Builders of small robots and rotary modules want a compact joint that goes straight onto the servo motor they already buy. They need a strain wave gear unit, sold without a motor but with everything needed to couple one. It must carry the arm on its own, with no second bearing in the machine. They buy it as a component, fit it with hand tools and want it greased for life. It works indoors, in any position.

The maker is a precision turning and gear shop. It cuts outside teeth with stock hobs only, grinds round surfaces only, and has no shot peening.

| Target | Value |
|---|---|
| Volume | 600 a year |
| Ratio | 50:1 |
| Output torque | 39 Nm rated, 98 Nm repeated peak, 186 Nm momentary |
| Output speed | up to 112 rpm |
| Tilting moment at the output | 156 Nm |
| Backlash | at most 1 arcmin |
| Life at 39 Nm and 40 rpm output | 7,000 h |
| Outside diameter | at most 120 mm |
| Length, motor face to load face | at most 70 mm |
| Mass without motor | at most 2.2 kg |
| Grease | none lost to the machine or the load |
| Works cost of the kit | about €450 |

| It must fit | Given sizes |
|---|---|
| Machine frame | bore 86 H7, which the output end passes through; eight M5 on a 96 mm circle |
| Load | closed flange, eight M8 on 42 mm, 20 mm centring spigot |
| Motor | 60 mm pilot, four M5 on 75 mm, plain shaft 14 mm across and 30 mm long |

**Design reasoning**

At 50:1, 112 rpm at the output is 5,600 rpm at the motor. The momentary 186 Nm is only 186 / 50 = 3.7 Nm at the input before losses. So the input side is about speed and running true, and the output side is about torque and tilt.

The toothed flexible piece can be a cup, with its floor turned inward, or a hat, with its floor turned outward. The 86 mm frame bore decides. My cup has a 61.3 mm bore and a 40 mm boss, so its flexing floor spans about 10.7 mm radially. The same span turned outward reaches about 83 mm before there is any rim to screw down, and the barrel is only 85 mm. A hat's gain is an open centre, which the motor shaft fills anyway.

A cup as long as its diameter would bend more gently. With 17 mm of adapter and 20 mm of output flange it makes 98 mm, against 70 allowed. I make the cup 26 mm long, which gives 17 + 26 + 20 = 63 mm, and accept harder bending.

**The bent cup and its teeth**

For 50:1 reversed, the cup has 100 teeth and the fixed ring 102. The cam pushes the cup out by 0.6 mm over the balls of the wave bearing. The wall is 0.3 mm. At 186 Nm its shear is 186,000 / (2π × 30.8² × 0.3) = 104 MPa. The floor is worse because its radius is smaller: a plain 0.3 mm floor would see 247 MPa at the boss. I taper it from 0.55 mm at the boss to 0.3 mm at 50 mm diameter, where the shear peaks at 158 MPa. Bending comes on top.

A special tooth form needs a special hob, which neither the shop nor the cost aim allows. I use a stock 0.6 module, 20° hob, shifted outward to a 63.5 mm pitch circle. Because the cup is short, it opens like a cone: 0.6 × 23 / 18.5 = 0.75 mm of wave at the rim and 0.42 mm at the inner end of the teeth. Straight teeth would meet the ring at the rim alone. The hob therefore follows a crown, with the profile shift rising from 3.22 to 3.53 over the first 6.5 mm, and the tips fall from 64.4 mm to 64.1 mm at the rim. Behind the lead-in chamfer at the rim, at least 0.53 mm of metal stays under the tooth gaps.

The cup is 42CrMo4 at 40 HRC. It is bored while still thick, then turned thin on a plug in that bore and hobbed. The steps between hob settings are blended out by hand, and the cup is barrel-finished. The shop can't peen, so the cups then go out to have their tooth roots shot peened. Those roots are what I watch.

The ring is ductile iron, turned from cast tube. Its 102 gaps are broached, with straight 26° flanks. The broach runs clear through the 66 mm mouth, since the roots lie at 65.8 mm. Twenty M3 screws hold it: 20 × 3 kN × 0.15 × 36.75 mm = 331 Nm by friction. Their 6 mm counterbores leave about 0.75 mm of metal on each side; M4 heads, 7 mm across, would leave about 0.25 mm before any clearance.

**Driving the oval from a plain shaft**

A floating coupling in the wave generator would forgive a badly centred motor, but it adds parts, length and play. I choose a solid plug and centre it by close pilots. A bought clamping bush, 14 × 26 × 17 mm and rated 52 Nm, grips the plain shaft. The motor's own bearings carry the plug and take its thrust.

The shop can't grind an oval, so the cam is finish-milled in the same holding that bores the bush's seat. The wave bearing is bought with C4 clearance, because the cam and the tightened bush take up most of it and a bearing of normal clearance would run preloaded. The cam program has six grades, adding up to 0.025 mm of wave, to suit a gauged set of bearing, cup and ring. That is meant to hold backlash without tightening every tolerance. A circlip keeps the bearing on when the load drives the gear backwards.

**One axis through bearing, ring and motor**

The ring's rim is ground true to its teeth at 80.99 mm. Ten millimetres of it sit in the housing and 3 mm stand proud to centre the adapter, so one diameter serves both joints. With H6 bores and js5 spigots the play is 0.003 to 0.04 mm.

The housing is ductile iron, sand cast near to shape, which costs less than cutting a 107 mm bar hollow. It also grows with the steel races. An aluminium housing would open the 81 mm fit by about 0.04 mm over 40 K. The seats for ring and bearing are turned in one chucking.

The adapter is aluminium 7075-T6. It carries little more than the motor's weight and torque, and weighs about 0.21 kg; steel would add nearly 0.4 kg and use up the mass allowance. Eight notches clear the frame screws, and eight pockets sink the adapter's own screws below the motor face.

**Carrying the arm**

Two thin ball bearings of 60 × 78 × 10 mm would leave 3.5 mm of wall in the 85 mm barrel, too little for M3 heads of 5.5 mm. I use one row of crossed rollers, 38 of 5 × 4.8 mm on a 62 mm circle, with the inner raceway cut in the output flange and the outer one in two screwed halves. At 156 Nm the worst roller takes 156 / (0.031 × 9.5) = 530 N axially, or 750 N across its contact. On the inner raceway's 3.4 mm line that is about 1,850 MPa, against 4,000 allowed. Sixteen M3 screws on 79 mm see at most 4 × 156 / (16 × 0.079) = 494 N each, well under their 3 kN preload. Flange and races are 100Cr6, machined soft, induction hardened on the raceways and ground.

Eight M6 screws clamp the cup to the flange: 8 × 10.6 kN × 0.15 × 15 mm = 191 Nm. That barely covers 186 Nm, so six 3 mm coiled pins back them up, good for 6 × 3.8 kN × 13 mm = 296 Nm.

**Keeping the grease in**

A lip on the 42 mm input hub would rub at 12 m/s. The lip seal therefore runs on the 58 mm output flange, at 0.34 m/s. O-rings close the joints between the fixed pieces, and those at the motor face and the load face. There are no cables; feedback and brake belong to the motor.

**Assembly and service**

The upper race takes flange and rollers, and the lower race closes them in. Four pairing screws make that a bearing whose drag can be checked alone. Seal, cup and clamp ring follow. The cup screws are run in snug, the pins driven from the output face, then the screws tightened. The bearing goes into the housing, and the toothed ring in from the motor side. The customer clamps the wave generator on the shaft with its flat face 27.5 ±0.2 mm from the motor's flange face, and joins the two. Taking the motor and adapter off brings the wave generator out with them.

**Check**

- Volume, 600 a year: to be tested. The processes suit it, and the tools special to this unit are few, such as the housing's casting pattern and the ring's broach.
- Ratio: met, 50:1 reversed.
- Torque: to be tested. The joints hold 186 Nm. I estimate 400 MPa alternating at the tooth roots at 39 Nm and 440 at 98 Nm, against 450 for unpeened steel. At 186 Nm I estimate a peak of 630 MPa against 660 allowed, but 725 where a step between two hob settings is left unblended. The tooth roots are the weakest spot, and 98 Nm is for starts and stops only. Every cup therefore has those steps blended out and its roots inspected, which adds handwork. A cup that cracks there drops the arm even with the motor's brake on, and 440 against 450 is too thin a margin for that, so every cup is also shot peened, at extra cost. The gain in strength and any distortion of the thin wall are still to be tested, and the unit isn't released until they are.
- Speed, 112 rpm: to be tested for heat at 5,600 rpm input.
- Tilting moment, 156 Nm: met as a static load, about 1,850 MPa on the rollers against 4,000. The output bearing's fatigue life under it has still to be worked out.
- Backlash: to be tested; I estimate 0.6 arcmin with a graded cam.
- Life: to be tested; I estimate 11,000 h for the wave bearing.
- Diameter: met, 107 mm of 120. Length: met, 63 mm of 70.
- Fits: met as drawn, with an 86 mm pilot and eight holes on 96 mm for the frame, a 20 H7 bore and eight M8 on 42 mm for the load, and a 60 H7 bore, four M5 on 75 mm and a 14 mm bush for the motor. Hex keys and a depth gauge do the fitting.
- Mass: met. Unit and adapter are budgeted at 1.7 kg; summed by piece, with bush and screws, I get about 1.9 kg, against 2.2.
- Grease: to be tested. The motor needs its own shaft seal. The grease and its fill aren't chosen yet; they must last the unit's life in any position.
- Cost: not costed. Before release the kit must be priced against the €450 aim, handwork and peening included. The stock hob, the casting, the bought bearing and bush, and the raceway cut in the flange serve it.

Other trade-offs: the solid plug relies on the customer's setting depth and on the motor's bearings. I still owe the buyer a thrust figure to check those bearings by. The aluminium adapter's fit on the iron ring loosens when warm, and its screws must then hold it central. How far off centre the plug can run, from ring to motor shaft, stays open until I have summed it, cold and warm. The gear can be driven backwards, so a loaded joint needs a motor brake.

design.py (build123d, millimetres) builds the pieces and their assembly, and ends with product, the parts list, where each made piece names the folder of its shop programs. Its other words: bodies: what moves as one, the first standing still; joins: how the copies of a body hold; joints: a tree, each at 0 in the pose drawn; flexible: thin and springy; couples: gears, screws, belts and cables; order: each copy with the way it comes from, and how far; show: about six seconds of the product at work; beside: lies by the product; hosted: borne by the machine named in part_of; bends: pressed aside as the other moves; part_of: the larger machine; yearly: how many are made in a year; spec: the ratings, loads, sizes and flows of such a product; tolerances: datums, sizes and fits that matter, by piece.

FILE: design.py
"""Strain wave gear unit, cup type, size 25, ratio 50, with the parts of its motor kit laid out beside it."""
from math import acos, cos, degrees, pi, radians, sin, sqrt, tan

from build123d import *


EDGE = 0.3  # broken edges
LEAD = 0.5  # lead-in chamfers
FIT = 0.04  # mean play of an h7 spigot in its H7 bore
CLOSE_FIT = 0.01  # off a spigot that stands in an H6 bore: every pilot between the output bearing, the gears and the adapter
RUNOUT = 0.02  # of each pilot, to its piece's datums
TAP_DRILL = {3: 2.5, 5: 4.2, 6: 5.0, 8: 6.8}
PITCH = {3: 0.5, 5: 0.8, 6: 1.0, 8: 1.25}
CLEAR = {3: 3.4, 5: 5.5, 6: 6.6}
MOUTH = {3: 3.4, 5: 5.4, 6: 6.6, 8: 8.7}  # countersink at a thread's mouth
O_RINGS = {"Housing": (68, 1.5), "Race": (71, 1), "Adapter": (80, 2), "Motor": (63, 2), "Output": (53, 1)}  # bore, cord
CAP_HEAD = {3: (5.5, 2.5), 5: (8.5, 4), 6: (10, 5)}  # ISO 4762: head diameter, key
TIP_CHAMFER = 0.12  # of a screw's diameter
DRILL_POINT = 118

# Gearing
MODULE = 0.6  # the nearest stock hob to 0.635, shifted out to the same 63.5 pitch circle
CUP_TEETH = 100
RING_TEETH = 102
PRESSURE_ANGLE = 20
WAVE = 0.6  # how far the cam bends the cup outward over the balls; the cup cones, to 0.75 at its open end and 0.42 at the teeth's inner end
RATIO = CUP_TEETH / (CUP_TEETH - RING_TEETH)
TOOTH_BAND, TOOTH_RUNOUT = 10, 2.5
# The cup's teeth are crowned against that cone, so that they close without backlash over the first 6.5 of the face, past the balls, and are eased toward the inner end
CROWN = ((0, 3.22, 0.05), (2, 3.33, 0.03), (4.5, 3.46, 0.01), (6.5, 3.53, 0), (TOOTH_BAND + TOOTH_RUNOUT, 3.53, 0))  # from the open end: profile shift, thinning
CUP_TIP_D, CUP_RIM_TIP_D = 64.4, 64.1  # the tips fall from over the balls to the open end
RING_TIP_D, RING_ROOT_D = 64.5, 65.8
RING_GAP, RING_FLANK = 1.08, 26  # a gap's width at the tips, before their relief, and the slope of its flanks
TIP_RELIEF, TIP_RELIEF_H = 0.09, 0.2  # on the ring's teeth: an entering tip passes 0.08 clear, twice the wind-up at 186 Nm

# Housing; frame face of a size 25 unit: pilot 86 h7, 8 holes on 96
FLANGE_D, FLANGE_H = 107, 10
FLANGE_PCD, FLANGE_HOLES = 96, 8
FRAME_PILOT_D, FRAME_PILOT_H = 86, 5
BARREL_D = 85
HOUSING_H = 27.5
HOUSING_BORE = 68
INNER_SEAL_D, INNER_SEAL_H = 72, 1.2  # seat of the 68 x 1.5 O-ring
JOINT_SEAL_D, JOINT_SEAL_H = 86, 1.5  # seat of the 80 x 2 O-ring, round the circular spline
M3_THREAD, M3_DRILLED = 7, 8  # depths

# Circular spline
RING_D = 81  # one ground diameter centres it in the housing, and the adapter on it
RING_PILOT_H = 3  # proud of the housing; the teeth begin behind it
RING_H = RING_PILOT_H + TOOTH_BAND
RING_MOUTH_D = 66  # the pilot's bore, clear of the tooth roots
RING_CORNER = 1.5  # its lead-in, and the radius in the housing's recess
RING_PCD, RING_SCREWS = 73.5, 20  # M3; their friction holds 330 Nm
RING_CBORE_D = 6  # takes knurled heads too; as deep as the pilot is high
RING_DOWEL_L, RING_DOWEL_IN, RING_DOWEL_PRESS = 8, 5, 0.01  # one pin clocks it, pressed to the floor of its hole in the housing
RING_DOWEL_HOLE, RING_DOWEL_DEPTH = 3.1, 4

# Flexspline and clamp ring
CUP_BORE, CUP_WALL, CUP_H = 61.3, 0.3, 26
CUP_CORNER, CUP_LEAD = 1.5, 0.2
DIAPHRAGM_ROOT, DIAPHRAGM_TAPER_D = 0.55, 50  # thickest at the boss, and as thin as the wall from this diameter out
BOSS_D, BOSS_H, BOSS_FILLET = 40, 3, 1.5
CLAMP_H, CLAMP_SPIGOT_H = 2, 7
CLAMP_RIM = 0.5

# Output flange; output face of a size 25 unit: 8 x M8 on 42, bore 20 H7
OUTPUT_D, OUTPUT_H = 58, 20
OUTPUT_FACE_D, OUTPUT_STEP = 53, 0.75  # the step takes the 53 x 1 O-ring, which rings every hole in the face under the load's closed flange
OUTPUT_LEAD = 1  # for the seal's lip
OUTPUT_BORE, OUTPUT_BORE_H = 20, 10
OUTPUT_WEB_BORE, SPIGOT_SEAT_H = 10, 5
OUTPUT_PCD, OUTPUT_HOLES = 42, 8
M8_THREAD, M8_DRILLED = 10, 13  # depths
CUP_PCD, CUP_SCREWS = 30, 8
DOWEL_PCD, DOWEL_ANGLES = 26, (45, 90, 135, 225, 270, 315)
# Spring pins, in drilled holes, take up what the two hole patterns differ by; they are driven from the output face until they stop on the clamp ring
DOWEL_D = 3
DOWEL_L, DOWEL_BORE, DOWEL_MOUTH = 12, 1.6, 3.6  # the pins, and their lead-in to the cup
INNER_RACE_D, INNER_RACE_H = 61, 13.5

# Crossed roller bearing
ROLLER_PCD, ROLLERS, ROLLER_D, ROLLER_L = 62, 38, 5, 4.8  # the preload is set by the rollers' grade
VEE = ROLLER_D / sqrt(2)  # from a roller's centre to the root of its raceway
RELIEF_W, RELIEF_DEPTH = 1.3, 0.3  # at the inner raceway's root
RACE_H = 7
RACE_BORE, RACE_SPIGOT_H = 63, 3.5
COLLAR_D, COLLAR_H = 73, 4
RACE_PCD, RACE_SCREWS, PAIRING_SCREWS = 79, 16, 4
REGISTER_D, REGISTER_H, REGISTER_ROOT = 71, 2.5, 0.4  # the upper half's spigot, ground with its raceway, reaches down to the rollers' plane
ROOT_GAP = 0.4  # between the halves at the outer raceway's root; they close, dry, on the seam outside the spigot
RACE_SEAL_D, RACE_SEAL_H = 73.7, 0.75  # seat of the 71 x 1 O-ring
SEAL_D, SEAL_CASE_D = 70, 66.5
SEAL_H, SEAL_SEAT_H, SEAL_PRESS = 5, 5.5, 0.2  # press allowance to ISO 6194

# Wave generator
WAVE_BORE, WAVE_H, WAVE_CORNER = 45.2, 9, 0.5  # the bearing, before it is bent
BALLS, BALL_D, BALL_GROOVE = 23, 5.5, 0.4
BALL_PCD = (WAVE_BORE + CUP_BORE) / 2
PLUG_H = 19
PLUG_FLANGE_D, PLUG_FLANGE_H = 53, 1
PLUG_SHOULDER_D, PLUG_SHOULDER_H = 47, 0.5
PLUG_HUB_D, PLUG_HUB_LEAD, PLUG_SHAFT_HOLE = 42, 1, 15
PLUG_HUB_H = PLUG_H - PLUG_FLANGE_H - PLUG_SHOULDER_H - WAVE_H
PLUG_RELIEF_D, PLUG_RELIEF_W = 26.4, 1.3  # at the floor of the bore
CAM_PRESS = 0.01
CAM_GRADES = (0, 0.005, 0.01, 0.015, 0.02, 0.025)  # added to the wave, at the same girth, to suit the gauged bearing, cup and ring of a set

# Circlip DIN 471 42 x 1.75: it holds the bearing against the plug's shoulder when the gear is driven backwards
CLIP_GROOVE_D, CLIP_GROOVE_W, CLIP_H = 39.5, 1.85, 1.75
CLIP_BACK, CLIP_OFFSET, CLIP_LUG, CLIP_EYE, CLIP_GAP = 4.5, 1, 6.5, 2.5, 6

# Clamping bush 14 x 26 x 17, for a plain 14 mm motor shaft
BUSH_BORE, BUSH_D, BUSH_H = 14, 26, 17
BUSH_PCD, BUSH_SCREWS, BUSH_SLIT = 20, 4, 0.8
BUSH_NECK_D = 15.4
BUSH_FACE_H, BUSH_CONE_H, BUSH_CONE_D = 5, 10, (25, 23.8)

# Adapter; servo motor flange to IEC 60072: pilot 60 H7, 4 x M5 on 75
ADAPTER_H = 17
MOTOR_PILOT_D, MOTOR_PCD, MOTOR_SCREWS = 60, 75, 4
MOTOR_THREAD, MOTOR_DRILLED = 10, 11.3  # depths
MOTOR_SEAL_ID, MOTOR_SEAL_OD, MOTOR_SEAL_H = 63, 68.4, 1.5  # groove of the 63 x 2 O-ring
ADAPTER_SEAT_H = 3.3  # takes the unit's pilot
NOTCH_W, POCKET_H = 10, 5.5

# Setting dimension, 27.5 +-0.2, from the motor's flange face to the plug's flat face, by depth gauge before and after the bush is tightened.
# It brings the wave bearing flush with the cup's rim
WAVE_SETTING = ADAPTER_H + WAVE_H + PLUG_SHOULDER_H + PLUG_FLANGE_H

# Heights in the assembly; the fitted hub lifts the pilot 5.5 off the floor
Z_HOUSING = PLUG_H - WAVE_SETTING + ADAPTER_H
Z_RING_SEAT = Z_HOUSING + TOOTH_BAND
Z_RING = Z_HOUSING - RING_PILOT_H
Z_SEAM = Z_HOUSING + HOUSING_H
Z_SPLIT = Z_SEAM + RACE_H
Z_ROLLERS = Z_SPLIT - REGISTER_H
Z_OUTPUT = Z_HOUSING + CUP_H
ROLLER_PLANE = Z_ROLLERS - Z_OUTPUT
OUTPUT_TURN = 4.5

# Where the kit's loose parts lie: x, y, turn
ADAPTER_AT = (-115.4, 5.5, 10.5)
WAVE_AT = (67, -52, 45)
BUSH_AT = (-55.3, -60, -111)
O_RING_AT = {"Adapter": (1, -105), "Motor": (1.5, -103), "Output": (2, -106.5)}
BAGS_AT = ((-103, -65, 10), (-80, -103, 9))
SCREW_ROWS, SCREW_SPACING = 4, 7.2


def polar(d, angle):
    return d / 2 * cos(radians(angle)), d / 2 * sin(radians(angle))


def spaced(count, start=0):
    return [start + 360 * k / count for k in range(count)]


def on_circle(d, angles):
    return [polar(d, angle) for angle in angles]


FRAME_HOLES = on_circle(FLANGE_PCD, spaced(FLANGE_HOLES, 180 / FLANGE_HOLES))
ADAPTER_HOLES = on_circle(FLANGE_PCD, spaced(FLANGE_HOLES))
RING_HOLES = on_circle(RING_PCD, spaced(RING_SCREWS, 180 / RING_SCREWS))
RING_DOWEL = on_circle(RING_PCD, [0])
RACE_HOLES = on_circle(RACE_PCD, spaced(RACE_SCREWS))
PAIRING_HOLES = on_circle(RACE_PCD, spaced(PAIRING_SCREWS, 180 / RACE_SCREWS))
LOAD_HOLES = on_circle(OUTPUT_PCD, spaced(OUTPUT_HOLES))
CUP_HOLES = on_circle(CUP_PCD, spaced(CUP_SCREWS, 180 / CUP_SCREWS))
DOWEL_HOLES = on_circle(DOWEL_PCD, DOWEL_ANGLES)
MOTOR_HOLES = on_circle(MOTOR_PCD, spaced(MOTOR_SCREWS, 180 / MOTOR_SCREWS))
BUSH_HOLES = on_circle(BUSH_PCD, spaced(BUSH_SCREWS, 180 / BUSH_SCREWS))
RELEASE_HOLES = on_circle(BUSH_PCD, spaced(2, 90))


def half_section(corners):
    """A half section about Z from corners (diameter, z, break): a positive break is a chamfer, a negative one a radius."""
    with BuildSketch(Plane.XZ) as section:
        with BuildLine():
            Polyline([(d / 2, z) for d, z, *_ in corners], close=True)
        make_face()
        for d, z, size in sorted((corner for corner in corners if len(corner) == 3), key=lambda corner: abs(corner[2])):
            vertex = section.vertices().sort_by_distance((d / 2, z))[0]
            chamfer(vertex, size) if size > 0 else fillet(vertex, -size)
    return section.sketch


def tapped_hole(m, thread, drilled):
    """What a blind tapped hole takes away under z = 0: mouth, thread, core hole and drill point."""
    core = TAP_DRILL[m]
    point = core / 2 / tan(radians(DRILL_POINT / 2))
    with BuildPart() as hole:
        revolve(half_section([(0, 0), (MOUTH[m], 0), (m, (m - MOUTH[m]) / 2), (m, -thread), (core, -thread), (core, -drilled), (0, -drilled - point)]), Axis.Z)
    return hole.part


def face_at(z, up=True):
    return Location((0, 0, z), (0 if up else 180, 0, 0))


def half_tooth(d, shift, thinning):
    """Half the angle of a cup's tooth at diameter d."""
    pressure = radians(PRESSURE_ANGLE)
    roll = acos(MODULE * CUP_TEETH * cos(pressure) / d)
    return degrees((pi / 2 + 2 * shift * tan(pressure) - thinning / MODULE) / CUP_TEETH + tan(pressure) - pressure - tan(roll) + roll)


def cup_gap(shift, thinning):
    """Corners of the cup's first tooth gap. An involute this short is straight within 0.01 mm."""
    root, top = MODULE * (CUP_TEETH + 2 * shift - 2.5), CUP_TIP_D + 0.2
    low, high, pitch = half_tooth(root, shift, thinning), half_tooth(top, shift, thinning), 360 / CUP_TEETH
    return [polar(root, low), polar(top, high), polar(top, pitch - high), polar(root, pitch - low)]


def ring_flank(depth, side=1, angle=0):
    """A point on one flank of the ring's gap at that angle, depth behind the tooth tips."""
    d = RING_TIP_D + 2 * depth
    width = RING_GAP - 2 * depth * tan(radians(RING_FLANK)) + 2 * TIP_RELIEF * max(0, 1 - depth / TIP_RELIEF_H) ** 2
    return polar(d, angle + side * degrees(width / d))


def oval(d, wave=WAVE):
    """Half axes of a circle of diameter d, as the cam bends it."""
    return d / 2 + wave, d / 2 - wave


def ball_places():
    a, b = oval(BALL_PCD)
    return [(a * cos(radians(angle)), b * sin(radians(angle)), WAVE_H / 2) for angle in spaced(BALLS)]


HOUSING_SECTION = [
    (JOINT_SEAL_D, 0, EDGE), (FLANGE_D, 0, LEAD), (FLANGE_D, FLANGE_H, LEAD), (FRAME_PILOT_D - FIT, FLANGE_H),
    (FRAME_PILOT_D - FIT, FLANGE_H + FRAME_PILOT_H - LEAD), (BARREL_D, FLANGE_H + FRAME_PILOT_H), (BARREL_D, HOUSING_H, EDGE),
    (INNER_SEAL_D, HOUSING_H), (INNER_SEAL_D, HOUSING_H - INNER_SEAL_H), (HOUSING_BORE, HOUSING_H - INNER_SEAL_H, EDGE),
    (HOUSING_BORE, TOOTH_BAND, EDGE), (RING_D, TOOTH_BAND, -RING_CORNER), (RING_D, JOINT_SEAL_H, EDGE), (JOINT_SEAL_D, JOINT_SEAL_H)]


def make_housing():
    with BuildPart() as housing:
        revolve(half_section(HOUSING_SECTION), Axis.Z)
        with Locations(face_at(FLANGE_H)):
            with Locations(FRAME_HOLES):
                Hole(CLEAR[5] / 2)
            with Locations(ADAPTER_HOLES):
                CounterSinkHole(5 / 2, MOUTH[5] / 2, counter_sink_angle=90)
        with Locations(face_at(HOUSING_H)), Locations(RACE_HOLES):
            add(tapped_hole(3, M3_THREAD, M3_DRILLED), mode=Mode.SUBTRACT)
        with Locations(face_at(TOOTH_BAND, up=False)):
            with Locations(RING_HOLES):
                add(tapped_hole(3, M3_THREAD, M3_DRILLED), mode=Mode.SUBTRACT)
            with Locations(RING_DOWEL):
                CounterSinkHole((DOWEL_D - RING_DOWEL_PRESS) / 2, DOWEL_MOUTH / 2, RING_DOWEL_IN, 90)
    return housing.part


RING_DEPTH = (RING_ROOT_D - RING_TIP_D) / 2
RING_MOUTH_H = RING_PILOT_H - (RING_MOUTH_D - RING_TIP_D) / 2
RING_SECTION = [
    (RING_MOUTH_D, 0, EDGE), (RING_D - CLOSE_FIT, 0, EDGE), (RING_D - CLOSE_FIT, RING_H, RING_CORNER), (RING_TIP_D, RING_H, EDGE),
    (RING_TIP_D, RING_PILOT_H), (RING_MOUTH_D, RING_MOUTH_H)]


def make_circular_spline():
    mouth = -0.02
    with BuildPart() as ring:
        revolve(half_section(RING_SECTION), Axis.Z)
        with BuildSketch(mode=Mode.PRIVATE) as gap:
            with BuildLine():
                for side in (-1, 1):
                    ThreePointArc([ring_flank(depth, side) for depth in (mouth, TIP_RELIEF_H / 2, TIP_RELIEF_H)])
                Polyline(ring_flank(TIP_RELIEF_H, -1), ring_flank(RING_DEPTH, -1), ring_flank(RING_DEPTH), ring_flank(TIP_RELIEF_H))
                Line(ring_flank(mouth, -1), ring_flank(mouth))
            make_face()
        with BuildSketch(), PolarLocations(0, RING_TEETH):
            add(gap.sketch)
        extrude(amount=RING_H, mode=Mode.SUBTRACT)
        with Locations(face_at(0, up=False)), Locations(RING_HOLES):
            CounterBoreHole(CLEAR[3] / 2, RING_CBORE_D / 2, RING_PILOT_H)
        with Locations(face_at(RING_H)), Locations(RING_DOWEL):
            CounterSinkHole(RING_DOWEL_HOLE / 2, RING_DOWEL_HOLE / 2 + EDGE, RING_DOWEL_DEPTH, 90)
    return ring.part


CUP_D = CUP_BORE + 2 * CUP_WALL
CUP_FLOOR = CUP_H - BOSS_H
CUP_SECTION = [
    (CUP_BORE, 0, CUP_LEAD), (CUP_RIM_TIP_D, 0, CUP_LEAD), (CUP_TIP_D, WAVE_H / 2), (CUP_TIP_D, TOOTH_BAND), (CUP_D, TOOTH_BAND + TOOTH_RUNOUT),
    (CUP_D, CUP_FLOOR + CUP_WALL, -CUP_CORNER - CUP_WALL), (DIAPHRAGM_TAPER_D, CUP_FLOOR + CUP_WALL),
    (BOSS_D, CUP_FLOOR + DIAPHRAGM_ROOT, -BOSS_FILLET), (BOSS_D, CUP_H, EDGE),
    (OUTPUT_BORE, CUP_H), (OUTPUT_BORE, CUP_FLOOR, EDGE), (CUP_BORE, CUP_FLOOR, -CUP_CORNER)]


def make_flexspline():
    # In the unit the cam bends it oval, and its teeth sink 0.55 into the ring's from the open end to the balls, and 0.37 at the inner end; it is drawn round as made
    with BuildPart() as gap:
        for z, shift, thinning in CROWN:
            with BuildSketch(Plane.XY.offset(z)):
                Polygon(cup_gap(shift, thinning), align=None)
        loft(ruled=True)
    with BuildPart() as cup:
        revolve(half_section(CUP_SECTION), Axis.Z)
        with PolarLocations(0, CUP_TEETH):
            add(gap.part, mode=Mode.SUBTRACT)
        with Locations(face_at(CUP_H)):
            with Locations(CUP_HOLES):
                Hole(CLEAR[6] / 2)
            with Locations(DOWEL_HOLES):
                CounterSinkHole(DOWEL_D / 2, DOWEL_MOUTH / 2, counter_sink_angle=90)
    return cup.part


CLAMP_SECTION = [
    (0, 0), (BOSS_D, 0, EDGE), (BOSS_D, CLAMP_H, -CLAMP_RIM), (OUTPUT_BORE - CLOSE_FIT, CLAMP_H),
    (OUTPUT_BORE - CLOSE_FIT, CLAMP_H + CLAMP_SPIGOT_H, LEAD), (0, CLAMP_H + CLAMP_SPIGOT_H)]


def make_clamp_ring():
    with BuildPart() as ring:
        revolve(half_section(CLAMP_SECTION), Axis.Z)
        with Locations(face_at(CLAMP_H)), Locations(CUP_HOLES):
            Hole(CLEAR[6] / 2)
    return ring.part


INNER_VEE = VEE - (ROLLER_PCD - INNER_RACE_D) / 2  # half the width of the raceway's mouth
INNER_ROOT_D = ROLLER_PCD - 2 * VEE
OUTPUT_SECTION = [
    (OUTPUT_BORE, 0, LEAD), (INNER_RACE_D, 0, LEAD),
    (INNER_RACE_D, ROLLER_PLANE - INNER_VEE), (INNER_ROOT_D + RELIEF_W, ROLLER_PLANE - RELIEF_W / 2),
    (INNER_ROOT_D - 2 * RELIEF_DEPTH, ROLLER_PLANE - RELIEF_W / 2), (INNER_ROOT_D - 2 * RELIEF_DEPTH, ROLLER_PLANE + RELIEF_W / 2),
    (INNER_ROOT_D + RELIEF_W, ROLLER_PLANE + RELIEF_W / 2), (INNER_RACE_D, ROLLER_PLANE + INNER_VEE),
    (INNER_RACE_D, INNER_RACE_H, EDGE), (OUTPUT_D, INNER_RACE_H), (OUTPUT_D, OUTPUT_H - OUTPUT_STEP, OUTPUT_LEAD),
    (OUTPUT_FACE_D, OUTPUT_H - OUTPUT_STEP), (OUTPUT_FACE_D, OUTPUT_H), (OUTPUT_BORE, OUTPUT_H, LEAD),
    (OUTPUT_BORE, OUTPUT_H - OUTPUT_BORE_H), (OUTPUT_WEB_BORE, OUTPUT_H - OUTPUT_BORE_H), (OUTPUT_WEB_BORE, SPIGOT_SEAT_H), (OUTPUT_BORE, SPIGOT_SEAT_H)]


def make_output_flange():
    with BuildPart() as flange:
        revolve(half_section(OUTPUT_SECTION), Axis.Z)
        with Locations(face_at(OUTPUT_H)):
            with Locations(LOAD_HOLES):
                add(tapped_hole(8, M8_THREAD, M8_DRILLED), mode=Mode.SUBTRACT)
            with Locations(CUP_HOLES):
                CounterSinkHole(6 / 2, MOUTH[6] / 2, counter_sink_angle=90)
            with Locations(DOWEL_HOLES):
                CounterSinkHole(DOWEL_D / 2, MOUTH[3] / 2, counter_sink_angle=90)
    return flange.part


OUTER_VEE = VEE - (RACE_BORE - ROLLER_PCD) / 2  # half the width of the raceway's mouth
OUTER_ROOT_D = ROLLER_PCD + 2 * VEE - ROOT_GAP  # where each half's cone ends
LOWER_RACE_H = RACE_SPIGOT_H + RACE_H
REGISTER_FLOOR = LOWER_RACE_H - REGISTER_H - ROOT_GAP / 2
LOWER_RACE_SECTION = [
    (RACE_BORE, 0, EDGE), (HOUSING_BORE - CLOSE_FIT, 0, EDGE), (HOUSING_BORE - CLOSE_FIT, RACE_SPIGOT_H, -LEAD), (BARREL_D, RACE_SPIGOT_H, EDGE),
    (BARREL_D, LOWER_RACE_H, EDGE), (RACE_SEAL_D, LOWER_RACE_H), (RACE_SEAL_D, LOWER_RACE_H - RACE_SEAL_H), (REGISTER_D, LOWER_RACE_H - RACE_SEAL_H),
    (REGISTER_D, REGISTER_FLOOR), (OUTER_ROOT_D, REGISTER_FLOOR), (RACE_BORE, LOWER_RACE_H - REGISTER_H - OUTER_VEE)]


def make_lower_race():
    with BuildPart() as race:
        revolve(half_section(LOWER_RACE_SECTION), Axis.Z)
        with Locations(face_at(LOWER_RACE_H)):
            with Locations(RACE_HOLES):
                Hole(CLEAR[3] / 2)
            with Locations(PAIRING_HOLES):
                CounterSinkHole(3 / 2, MOUTH[3] / 2, counter_sink_angle=90)
    return race.part


UPPER_RACE_H = RACE_H + COLLAR_H
REGISTER_END = ROOT_GAP / 2 - REGISTER_H
UPPER_RACE_SECTION = [
    (OUTER_ROOT_D, REGISTER_END), (REGISTER_D - CLOSE_FIT, REGISTER_END, EDGE), (REGISTER_D - CLOSE_FIT, 0, -REGISTER_ROOT),
    (BARREL_D, 0, EDGE), (BARREL_D, RACE_H, EDGE), (COLLAR_D, RACE_H), (COLLAR_D, UPPER_RACE_H, EDGE),
    (SEAL_D, UPPER_RACE_H, EDGE), (SEAL_D, UPPER_RACE_H - SEAL_SEAT_H), (RACE_BORE, UPPER_RACE_H - SEAL_SEAT_H), (RACE_BORE, OUTER_VEE - REGISTER_H)]


def make_upper_race():
    with BuildPart() as race:
        revolve(half_section(UPPER_RACE_SECTION), Axis.Z)
        with Locations(face_at(RACE_H)), Locations(RACE_HOLES + PAIRING_HOLES):
            Hole(CLEAR[3] / 2)
    return race.part


CAM_TOP = PLUG_HUB_H + WAVE_H
PLUG_FLOOR = PLUG_H - BUSH_H
CLIP_SEAT = PLUG_HUB_H - CLIP_GROOVE_W
PLUG_SECTION = [
    (PLUG_SHAFT_HOLE, 0, EDGE), (PLUG_HUB_D, 0, PLUG_HUB_LEAD), (PLUG_HUB_D, CLIP_SEAT), (CLIP_GROOVE_D, CLIP_SEAT),
    (CLIP_GROOVE_D, PLUG_HUB_H), (PLUG_SHOULDER_D, PLUG_HUB_H),
    (PLUG_SHOULDER_D, PLUG_H - PLUG_FLANGE_H), (PLUG_FLANGE_D, PLUG_H - PLUG_FLANGE_H), (PLUG_FLANGE_D, PLUG_H, EDGE),
    (BUSH_D, PLUG_H, LEAD), (BUSH_D, PLUG_FLOOR + PLUG_RELIEF_W), (PLUG_RELIEF_D, PLUG_FLOOR + PLUG_RELIEF_W), (PLUG_RELIEF_D, PLUG_FLOOR), (PLUG_SHAFT_HOLE, PLUG_FLOOR)]


def make_wave_plug():
    with BuildPart() as plug:
        revolve(half_section(PLUG_SECTION), Axis.Z)
        with BuildSketch(Plane.XY.offset(PLUG_HUB_H)):
            Circle(PLUG_FLANGE_D / 2)
            Ellipse(*oval(WAVE_BORE + CAM_PRESS), mode=Mode.SUBTRACT)
        extrude(amount=WAVE_H, mode=Mode.SUBTRACT)
        chamfer(plug.edges().filter_by(GeomType.ELLIPSE).sort_by(Axis.Z)[0], EDGE)
    return plug.part


ADAPTER_SECTION = [
    (RING_D, 0, EDGE), (FLANGE_D, 0, EDGE), (FLANGE_D, ADAPTER_H, EDGE), (MOTOR_SEAL_OD, ADAPTER_H),
    (MOTOR_SEAL_OD, ADAPTER_H - MOTOR_SEAL_H), (MOTOR_SEAL_ID, ADAPTER_H - MOTOR_SEAL_H), (MOTOR_SEAL_ID, ADAPTER_H),
    (MOTOR_PILOT_D, ADAPTER_H, LEAD), (MOTOR_PILOT_D, ADAPTER_SEAT_H, EDGE), (RING_D, ADAPTER_SEAT_H)]


def make_adapter():
    """The pockets take the screws into the housing's tapped holes; the notches clear the frame screws."""
    with BuildPart() as adapter:
        revolve(half_section(ADAPTER_SECTION), Axis.Z)
        for start, depth in ((0, ADAPTER_H), (180 / FLANGE_HOLES, POCKET_H)):
            with BuildSketch(Plane.XY.offset(ADAPTER_H)):
                with PolarLocations(FLANGE_PCD / 2 + NOTCH_W / 2, FLANGE_HOLES, start):
                    SlotCenterToCenter(NOTCH_W, NOTCH_W)
            extrude(amount=-depth, mode=Mode.SUBTRACT)
        with Locations(face_at(ADAPTER_H)):
            with Locations(FRAME_HOLES):
                Hole(CLEAR[5] / 2)
            with Locations(MOTOR_HOLES):
                add(tapped_hole(5, MOTOR_THREAD, MOTOR_DRILLED), mode=Mode.SUBTRACT)
    return adapter.part


def ball_track():
    """The room that the balls sweep in the bent bearing."""
    a, b = oval(BALL_PCD)
    with BuildPart() as track:
        with BuildLine(Plane.XY.offset(WAVE_H / 2)) as path:
            for start in spaced(4):
                EllipticalCenterArc((0, 0), a, b, start, arc_size=90)
        with BuildSketch(Plane.XZ):
            with Locations((a, WAVE_H / 2)):
                Circle(BALL_D / 2 + 0.01)
        sweep(path=path.wire())
    return track.part


def make_wave_ring(bore, outside):
    with BuildPart() as ring:
        with BuildSketch():
            Ellipse(*oval(outside))
            Ellipse(*oval(bore), mode=Mode.SUBTRACT)
        extrude(amount=WAVE_H)
        chamfer(ring.edges().filter_by(GeomType.ELLIPSE), WAVE_CORNER)
        add(ball_track(), mode=Mode.SUBTRACT)
    return ring.part


def make_wave_inner_ring():
    return make_wave_ring(WAVE_BORE, BALL_PCD - BALL_D + 2 * BALL_GROOVE)


def make_wave_outer_ring():
    return make_wave_ring(BALL_PCD + BALL_D - 2 * BALL_GROOVE, CUP_BORE)


def make_wave_cage():
    """A crown that snaps over the balls, with its back toward the plug's flange."""
    finger, back, back_h = 2.4, 4.4, 1.4
    with BuildPart() as cage:
        for width, low in ((finger, WAVE_H / 3), (back, WAVE_H - back_h)):
            with BuildSketch(Plane.XY.offset(low)):
                Ellipse(*oval(BALL_PCD + width))
                Ellipse(*oval(BALL_PCD - width), mode=Mode.SUBTRACT)
            extrude(amount=WAVE_H - low)
        with Locations(ball_places()):
            Sphere(BALL_D / 2 + 0.04, mode=Mode.SUBTRACT)
    return cage.part


def make_circlip():
    """As it sits in its groove, with its back and its lugs on the cam's minor axis."""
    seat = CLIP_GROOVE_D / 2
    with BuildPart() as clip:
        with BuildSketch():
            with Locations((0, -CLIP_OFFSET)):
                Circle(seat + CLIP_BACK - CLIP_OFFSET)
            Rectangle(CLIP_GAP + 2 * CLIP_LUG, seat + CLIP_LUG, align=(Align.CENTER, Align.MIN))
            Circle(seat + CLIP_LUG, mode=Mode.INTERSECT)
            Circle(seat, mode=Mode.SUBTRACT)
            Rectangle(CLIP_GAP, seat + CLIP_LUG, align=(Align.CENTER, Align.MIN), mode=Mode.SUBTRACT)
            with Locations((0, seat + CLIP_LUG - CLIP_BACK)), GridLocations(CLIP_GAP + CLIP_LUG, 0, 2, 1):
                Circle(CLIP_EYE / 2, mode=Mode.SUBTRACT)
        extrude(amount=CLIP_H)
    return clip.part


def make_ball():
    with BuildPart() as ball:
        Sphere(BALL_D / 2)
    return ball.part


def make_roller():
    with BuildPart() as roller:
        Cylinder(ROLLER_D / 2, ROLLER_L)
        chamfer(roller.edges().filter_by(GeomType.CIRCLE), 0.2)
    return roller.part


def make_lip_seal():
    """Steel case and rubber back on top, the lip inward and toward the grease."""
    case, lip, back = 1, 1.5, SEAL_H - 0.2
    with BuildPart() as seal:
        revolve(half_section([
            (SEAL_D + SEAL_PRESS, 0, EDGE), (SEAL_D + SEAL_PRESS, SEAL_H), (SEAL_CASE_D, SEAL_H), (SEAL_CASE_D - 0.4, back), (OUTPUT_D + 2.5 * lip, back, -LEAD),
            (OUTPUT_D + lip, SEAL_H / 2), (OUTPUT_D - 0.2, lip), (OUTPUT_D + lip, LEAD), (OUTPUT_D + 2.5 * lip, LEAD), (OUTPUT_D + 2.5 * lip, SEAL_H / 2),
            (OUTPUT_D + 4 * lip, SEAL_H - case), (SEAL_D - 2 * case, SEAL_H - case), (SEAL_D - 2 * case, 0)]), Axis.Z)
    return seal.part


def make_bush_sleeve():
    wide, narrow = BUSH_CONE_D
    with BuildPart() as sleeve:
        revolve(half_section([
            (wide, 0), (BUSH_D, 0, EDGE), (BUSH_D, BUSH_H, EDGE), (BUSH_NECK_D + 0.2, BUSH_H), (BUSH_NECK_D + 0.2, BUSH_H - BUSH_FACE_H),
            (narrow, BUSH_H - BUSH_FACE_H), (narrow, BUSH_CONE_H)]), Axis.Z)
        with Locations(face_at(BUSH_H)):
            with Locations(BUSH_HOLES):
                Hole(CLEAR[3] / 2, BUSH_FACE_H)
            with Locations(RELEASE_HOLES):
                CounterSinkHole(3 / 2, MOUTH[3] / 2, BUSH_FACE_H, 90)
        Box(BUSH_D, BUSH_SLIT, BUSH_H, align=(Align.MIN, Align.CENTER, Align.MIN), mode=Mode.SUBTRACT)
    return sleeve.part


def make_bush_cone():
    wide, narrow = BUSH_CONE_D
    with BuildPart() as cone:
        revolve(half_section([
            (BUSH_BORE, 0, EDGE), (wide, 0), (narrow, BUSH_CONE_H), (BUSH_NECK_D, BUSH_CONE_H), (BUSH_NECK_D, BUSH_H), (BUSH_BORE, BUSH_H, EDGE)]), Axis.Z)
        with Locations(BUSH_HOLES):
            Hole(3 / 2)
        Box(BUSH_D, BUSH_SLIT, BUSH_H, align=(Align.MIN, Align.CENTER, Align.MIN), mode=Mode.SUBTRACT)
    return cone.part


def make_cap_screw(m, length):
    head, key = CAP_HEAD[m]
    with BuildPart() as screw:
        revolve(half_section([(0, -length), (m, -length, TIP_CHAMFER * m), (m, 0), (head, 0), (head, m, 0.1 * m), (0, m)]), Axis.Z)
        with BuildSketch(Plane.XY.offset(m)):
            RegularPolygon(key / 2, 6, major_radius=False)
        extrude(amount=-0.55 * m, mode=Mode.SUBTRACT)
    return screw.part


def make_dowel(length, bore=0):
    with BuildPart() as dowel:
        revolve(half_section([(bore, 0), (DOWEL_D, 0, EDGE), (DOWEL_D, length, EDGE), (bore, length)]), Axis.Z)
    return dowel.part


def make_o_ring(seat):
    bore, cord = O_RINGS[seat]
    with BuildPart() as ring:
        Torus((bore + cord) / 2, cord / 2)
    return ring.part


def place(x=0, y=0, turn=0, z=0):
    return Location((x, y, z), (0, 0, turn))


def each(holes, z, up=True):
    return [Location((x, y, z), (0 if up else 180, 0, 0)) for x, y in holes]


def flat(seat):
    return place(*O_RING_AT[seat], z=O_RINGS[seat][1] / 2)


def lying(bag, count, length):
    """M5 screws side by side, head to tail, each on the rim of its head and on its tip."""
    m = 5
    head, columns = CAP_HEAD[m][0], count // SCREW_ROWS
    tilt = degrees((head - m) / 2 / (length - TIP_CHAMFER * m))
    rest = Location(((length - m) / 2, 0, head / 2 * cos(radians(tilt))), (0, 90 - tilt, 0))
    spots = GridLocations(length + m + 1, SCREW_SPACING, columns, SCREW_ROWS).locations
    return [place(*bag) * spot * place(turn=180 * k) * rest for k, spot in enumerate(spots)]

if __name__ == "__main__":
    output = place(turn=OUTPUT_TURN)
    # The kit has one wave generator, which lies loose until it is clamped on the user's motor.
    # It is drawn a second time where it works, the major axis on the teeth that line up
    waves = [place(turn=RATIO * OUTPUT_TURN), place(*WAVE_AT)]
    bearings = [at * place(z=PLUG_HUB_H) for at in waves]
    bush = place(*BUSH_AT)
    rollers = [place(*polar(ROLLER_PCD, angle), angle, Z_ROLLERS) * Rotation(0, 45 * (-1) ** k, 0) for k, angle in enumerate(spaced(ROLLERS))]
    plug, inner_ring, outer_ring, cage, ball = make_wave_plug(), make_wave_inner_ring(), make_wave_outer_ring(), make_wave_cage(), make_ball()
    clip, roller, dowel = make_circlip(), make_roller(), make_dowel(DOWEL_L, DOWEL_BORE)
    m3x12, m3x16, m3x20 = (make_cap_screw(3, length) for length in (12, 16, 20))
    m5x16, m5x20, m6x16 = make_cap_screw(5, 16), make_cap_screw(5, 20), make_cap_screw(6, 16)
    assembly = Compound(children=[
        place(z=Z_HOUSING) * make_housing(),  # Housing-1
        place(z=Z_RING) * make_circular_spline(),  # Circular spline-1
        *[at * m3x16 for at in each(RING_HOLES, Z_HOUSING, up=False)],  # Spline screw
        place(*RING_DOWEL[0], z=Z_RING_SEAT + RING_DOWEL_IN - RING_DOWEL_L) * make_dowel(RING_DOWEL_L),  # Spline dowel-1
        place(z=Z_SEAM - INNER_SEAL_H / 2) * make_o_ring("Housing"),  # Housing O-ring-1
        place(z=Z_SEAM - RACE_SPIGOT_H) * make_lower_race(),  # Lower race-1
        place(z=Z_SPLIT - RACE_SEAL_H / 2) * make_o_ring("Race"),  # Race O-ring-1
        place(z=Z_SPLIT) * make_upper_race(),  # Upper race-1
        *[at * m3x20 for at in each(RACE_HOLES, Z_SPLIT + RACE_H)],  # Race screw
        *[at * m3x12 for at in each(PAIRING_HOLES, Z_SPLIT + RACE_H)],  # Pairing screw
        place(z=Z_SPLIT + UPPER_RACE_H - SEAL_SEAT_H) * make_lip_seal(),  # Lip seal-1
        *[at * roller for at in rollers],  # Roller
        output * place(z=Z_OUTPUT) * make_output_flange(),  # Output flange-1
        output * place(z=Z_HOUSING) * make_flexspline(),  # Flexspline-1
        output * place(z=Z_OUTPUT - BOSS_H - CLAMP_H) * make_clamp_ring(),  # Clamp ring-1
        *[output * at * m6x16 for at in each(CUP_HOLES, Z_OUTPUT - BOSS_H - CLAMP_H, up=False)],  # Cup screw
        *[output * at * dowel for at in each(DOWEL_HOLES, Z_OUTPUT - BOSS_H)],  # Dowel
        *[at * plug for at in waves],  # Wave plug
        *[at * inner_ring for at in bearings],  # Wave bearing inner ring
        *[at * outer_ring for at in bearings],  # Wave bearing outer ring
        *[at * cage for at in bearings],  # Wave bearing cage
        *[at * Location(spot) * ball for at in bearings for spot in ball_places()],  # Wave bearing ball
        *[at * place(z=CLIP_SEAT) * clip for at in waves],  # Circlip
        bush * make_bush_sleeve(),  # Bush sleeve-1
        bush * make_bush_cone(),  # Bush cone-1
        *[bush * at * m3x12 for at in each(BUSH_HOLES, BUSH_H)],  # Bush screw
        place(*ADAPTER_AT) * make_adapter(),  # Adapter-1
        flat("Adapter") * make_o_ring("Adapter"),  # Adapter O-ring-1
        flat("Motor") * make_o_ring("Motor"),  # Motor O-ring-1
        flat("Output") * make_o_ring("Output"),  # Output O-ring-1
        *[at * m5x20 for at in lying(BAGS_AT[0], FLANGE_HOLES, 20)],  # Adapter screw
        *[at * m5x16 for at in lying(BAGS_AT[1], MOTOR_SCREWS, 16)],  # Motor screw
    ])


def copies(name, count, first=1):
    return [f"{name}-{k}" for k in range(first, first + count)]


def wave_bearing(k):
    return [f"Wave bearing {part}-{k}" for part in ("outer ring", "inner ring", "cage")] + copies("Wave bearing ball", BALLS, (k - 1) * BALLS + 1)


def wave_steps(k):
    return [{"put": [f"Wave plug-{k}"]}, {"put": wave_bearing(k), "from": DOWN, "travel": 20}, {"put": [f"Circlip-{k}"], "from": DOWN, "travel": 30}]


def tapped(m, holes, top, bottom):
    return [{"male": False, "d": m, "pitch": PITCH[m], "from": [x, y, top], "to": [x, y, bottom]} for x, y in holes]


def pilot(d, z, size):
    return {"at": [d / 2, 0, z], "size": size, "position": RUNOUT}


UP, DOWN = [0, 0, 1], [0, 0, -1]
WAVE_BEARING = "flexible ball bearing for strain wave gears 45.2 x 61.3 x 9, radial clearance C4"  # the cam and the tightened bush take up most of it
BUSH = "keyless clamping bush 14 x 26 x 17, 52 Nm"
LOOSE = ["Adapter-1", "Wave plug-2", *wave_bearing(2), "Circlip-2", "Bush sleeve-1", "Bush cone-1", *copies("Bush screw", BUSH_SCREWS),
         "Adapter O-ring-1", "Motor O-ring-1", "Output O-ring-1", *copies("Adapter screw", FLANGE_HOLES), *copies("Motor screw", MOTOR_SCREWS)]

product = {
    "name": "Strain wave reducer, size 25, ratio 50, with motor kit",
    "yearly": 600,
    "part_of": "robot joint with a servo motor",
    "pieces": {
        "Housing": {"folder": "housing", "material": "ductile iron", "finish": "steel"},
        "Circular spline": {"folder": "circular_spline", "material": "ductile iron", "finish": "steel"},
        "Flexspline": {"folder": "flexspline", "material": "alloy steel 42CrMo4", "finish": "steel", "flexible": True},
        "Clamp ring": {"folder": "clamp_ring", "material": "steel C45", "finish": "steel"},
        "Output flange": {"folder": "output_flange", "material": "bearing steel 100Cr6", "finish": "steel"},
        "Lower race": {"folder": "lower_race", "material": "bearing steel 100Cr6", "finish": "steel"},
        "Upper race": {"folder": "upper_race", "material": "bearing steel 100Cr6", "finish": "steel"},
        "Wave plug": {"folder": "wave_plug", "material": "alloy steel 42CrMo4", "finish": "steel"},
        "Adapter": {"folder": "adapter", "material": "aluminium 7075-T6", "finish": "aluminium"},
        "Roller": {"bought": "cylindrical bearing roller 5 x 4.8", "material": "bearing steel 100Cr6", "finish": "steel"},
        "Wave bearing inner ring": {"bought": WAVE_BEARING, "material": "bearing steel 100Cr6", "finish": "steel"},
        "Wave bearing outer ring": {"bought": WAVE_BEARING, "material": "bearing steel 100Cr6", "finish": "steel"},
        "Wave bearing cage": {"bought": WAVE_BEARING, "material": "PA6", "finish": "#e8c93a plastic"},  # PA66
        "Wave bearing ball": {"bought": WAVE_BEARING, "material": "bearing steel 100Cr6", "finish": "steel"},
        "Circlip": {"bought": "circlip DIN 471 42 x 1.75", "material": "spring steel", "finish": "blackened steel", "flexible": True},
        "Bush sleeve": {"bought": BUSH, "material": "steel C45", "finish": "steel"},
        "Bush cone": {"bought": BUSH, "material": "steel C45", "finish": "steel", "threads": tapped(3, BUSH_HOLES, BUSH_CONE_H, 0)},
        "Bush screw": {"bought": "ISO4762 M3x12", "finish": "blackened steel"},
        "Lip seal": {"bought": "radial shaft seal 58 x 70 x 5", "material": "rubber NBR", "finish": "dark grey rubber", "grams": 7},
        **{f"{seat} O-ring": {"bought": f"ORING {bore}x{cord}", "material": "rubber NBR"} for seat, (bore, cord) in O_RINGS.items()},
        # The black screws are of class 12.9. All that the shop fits are set with threadlocker, which also seals the cup screws' through holes.
        "Race screw": {"bought": "ISO4762 M3x20", "finish": "blackened steel"},
        "Pairing screw": {"bought": "ISO4762 M3x12", "finish": "zinc steel"},
        "Spline screw": {"bought": "ISO4762 M3x16", "finish": "blackened steel"},
        "Cup screw": {"bought": "ISO4762 M6x16", "finish": "blackened steel"},
        "Adapter screw": {"bought": "ISO4762 M5x20", "finish": "blackened steel"},
        "Motor screw": {"bought": "ISO4762 M5x16", "finish": "blackened steel"},
        "Dowel": {"bought": "coiled spring pin, heavy duty, ISO 8748 3 x 12", "material": "spring steel", "finish": "blackened steel"},
        "Spline dowel": {"bought": "ISO2338 3x8", "finish": "steel"},
    },
    # The pilots that centre cup, ring and cam on each other, and those that the user's frame, load and motor fit
    "tolerances": {
        "Housing": {"features": [
            pilot(RING_D, TOOTH_BAND / 2, "H6"), pilot(HOUSING_BORE, HOUSING_H - RACE_SPIGOT_H, "H6"), pilot(FRAME_PILOT_D - FIT, FLANGE_H + FRAME_PILOT_H / 2, [0, FIT])]},
        "Circular spline": {"features": [pilot(RING_D - CLOSE_FIT, RING_H / 2, "js5")]},
        "Lower race": {"features": [pilot(HOUSING_BORE - CLOSE_FIT, RACE_SPIGOT_H / 2, "js5")]},
        "Upper race": {"features": [pilot(REGISTER_D - CLOSE_FIT, REGISTER_END / 2, "js5")]},
        "Output flange": {"features": [pilot(OUTPUT_BORE, OUTPUT_H - OUTPUT_BORE_H / 2, "H7")]},
        "Flexspline": {"features": [pilot(CUP_BORE, WAVE_H / 2, "H6")]},
        "Clamp ring": {"features": [pilot(OUTPUT_BORE - CLOSE_FIT, CLAMP_H + BOSS_H, "js6")]},
        "Wave plug": {"datums": [[PLUG_HUB_D / 2, 0, PLUG_H], [BUSH_D / 2, 0, PLUG_H / 2]], "features": [pilot(BUSH_D, PLUG_H / 2, "H7")]},
        "Adapter": {"datums": [[RING_D / 2 + 1, 0, 0], [RING_D / 2, 0, ADAPTER_SEAT_H / 2]],
                    "features": [pilot(RING_D, ADAPTER_SEAT_H / 2, "H6"), pilot(MOTOR_PILOT_D, ADAPTER_H / 2, "H7")]},
    },
    "bodies": {
        "housing": ["Housing-1"],
        "output": ["Output flange-1", "Flexspline-1", "Clamp ring-1", *copies("Cup screw", CUP_SCREWS), *copies("Dowel", len(DOWEL_ANGLES))],
        "wave generator": ["Wave plug-1", *wave_bearing(1), "Circlip-1"],
    },
    "joins": [
        ["Lip seal-1", "Upper race-1", "press"],
        ["Spline dowel-1", "Housing-1", "press"],
        *[[dowel, piece, "press"] for dowel in copies("Dowel", len(DOWEL_ANGLES)) for piece in ("Output flange-1", "Flexspline-1")],
        *[[f"Wave bearing inner ring-{k}", f"Wave plug-{k}", "press"] for k in (1, 2)],
        *[[f"Circlip-{k}", f"Wave plug-{k}", "snap"] for k in (1, 2)],
    ],
    # Sold without a motor: it has no drives, brake, encoders or cables. Rated 39 Nm, repeated peak 98 Nm, tilting moment 156 Nm, 112 rpm at the output.
    "joints": [
        {"name": "output", "type": "hinge", "on": "housing", "moves": "output", "at": [0, 0, Z_ROLLERS], "axis": UP},
        # The shaft and bearings of the user's motor carry the wave generator and take its thrust
        {"name": "input", "type": "hinge", "on": "housing", "moves": "wave generator", "at": [0, 0, Z_HOUSING + WAVE_H / 2], "axis": UP, "hosted": True},
    ],
    # The wave generator presses the cup's teeth into the fixed ring's at two places; each of its turns sets the cup two teeth back
    "bends": [["Flexspline-1", "Wave bearing outer ring-1"]],
    "couples": [{"follows": "output", "drive": "input", "ratio": 1 / RATIO, "between": ["Flexspline-1", "Wave bearing outer ring-1"]}],
    "order": [
        {"group": "output bearing", "steps": [
            {"put": ["Upper race-1"]},
            {"put": ["Output flange-1"], "from": DOWN, "travel": 25},
            *[{"put": [roller], "from": [*polar(2, angle), -1], "travel": 10} for roller, angle in zip(copies("Roller", ROLLERS), spaced(ROLLERS))],
            {"put": ["Race O-ring-1"], "from": DOWN, "travel": 12},
            {"put": ["Lower race-1"], "from": DOWN, "travel": 15},
            {"put": copies("Pairing screw", PAIRING_SCREWS), "from": UP, "travel": 20},
            {"put": ["Lip seal-1"], "from": UP, "travel": 10},
            {"put": ["Flexspline-1"], "from": DOWN, "travel": 10},
            {"put": ["Clamp ring-1"], "from": DOWN, "travel": 35},
            # The screws are run in snug, and tightened once the pins have clocked the cup
            {"put": copies("Cup screw", CUP_SCREWS), "from": DOWN, "travel": 40},
            {"put": copies("Dowel", len(DOWEL_ANGLES)), "from": UP, "travel": 25}]},
        {"group": "wave generator", "steps": wave_steps(1)},
        {"put": ["Housing-1"]},
        {"put": ["Spline dowel-1"], "from": DOWN, "travel": 20},
        {"put": ["Housing O-ring-1"], "from": UP, "travel": 5},
        {"put": ["@output bearing"], "from": UP, "travel": 30},
        {"put": copies("Race screw", RACE_SCREWS), "from": UP, "travel": 25},
        {"put": ["Circular spline-1"], "from": DOWN, "travel": 15},
        {"put": copies("Spline screw", RING_SCREWS), "from": DOWN, "travel": 20},
        {"put": ["@wave generator"], "from": DOWN, "travel": 20},
        {"group": "loose wave generator", "steps": wave_steps(2)},
        {"put": ["@loose wave generator"], "from": UP, "travel": 20},
        {"group": "loose bush", "steps": [{"put": ["Bush cone-1", "Bush sleeve-1"]}, {"put": copies("Bush screw", BUSH_SCREWS), "from": UP, "travel": 15}]},
        {"put": ["@loose bush"], "from": UP, "travel": 20},
        {"put": ["Adapter-1", "Adapter O-ring-1", "Motor O-ring-1", "Output O-ring-1", *copies("Adapter screw", FLANGE_HOLES), *copies("Motor screw", MOTOR_SCREWS)], "from": UP, "travel": 20},
    ],
    "show": [{"move": {"input": 180 * RATIO}, "seconds": 4, "steady": True}, {"move": {"input": 90 * RATIO}, "seconds": 2, "steady": True}],
    "beside": LOOSE,
    "spec": {
        "grams": 1700,  # 1500 for the unit with one wave generator, and 200 for its adapter
        "mates": [["Housing-1", f"PCD {FLANGE_PCD}"], ["Output flange-1", f"PCD {OUTPUT_PCD}"], ["Output flange-1", "M8"], ["Adapter-1", f"PCD {MOTOR_PCD}"]],
        "loads": [{"joint": "output", "newton_metres": 186}],  # momentary torque
    },
}
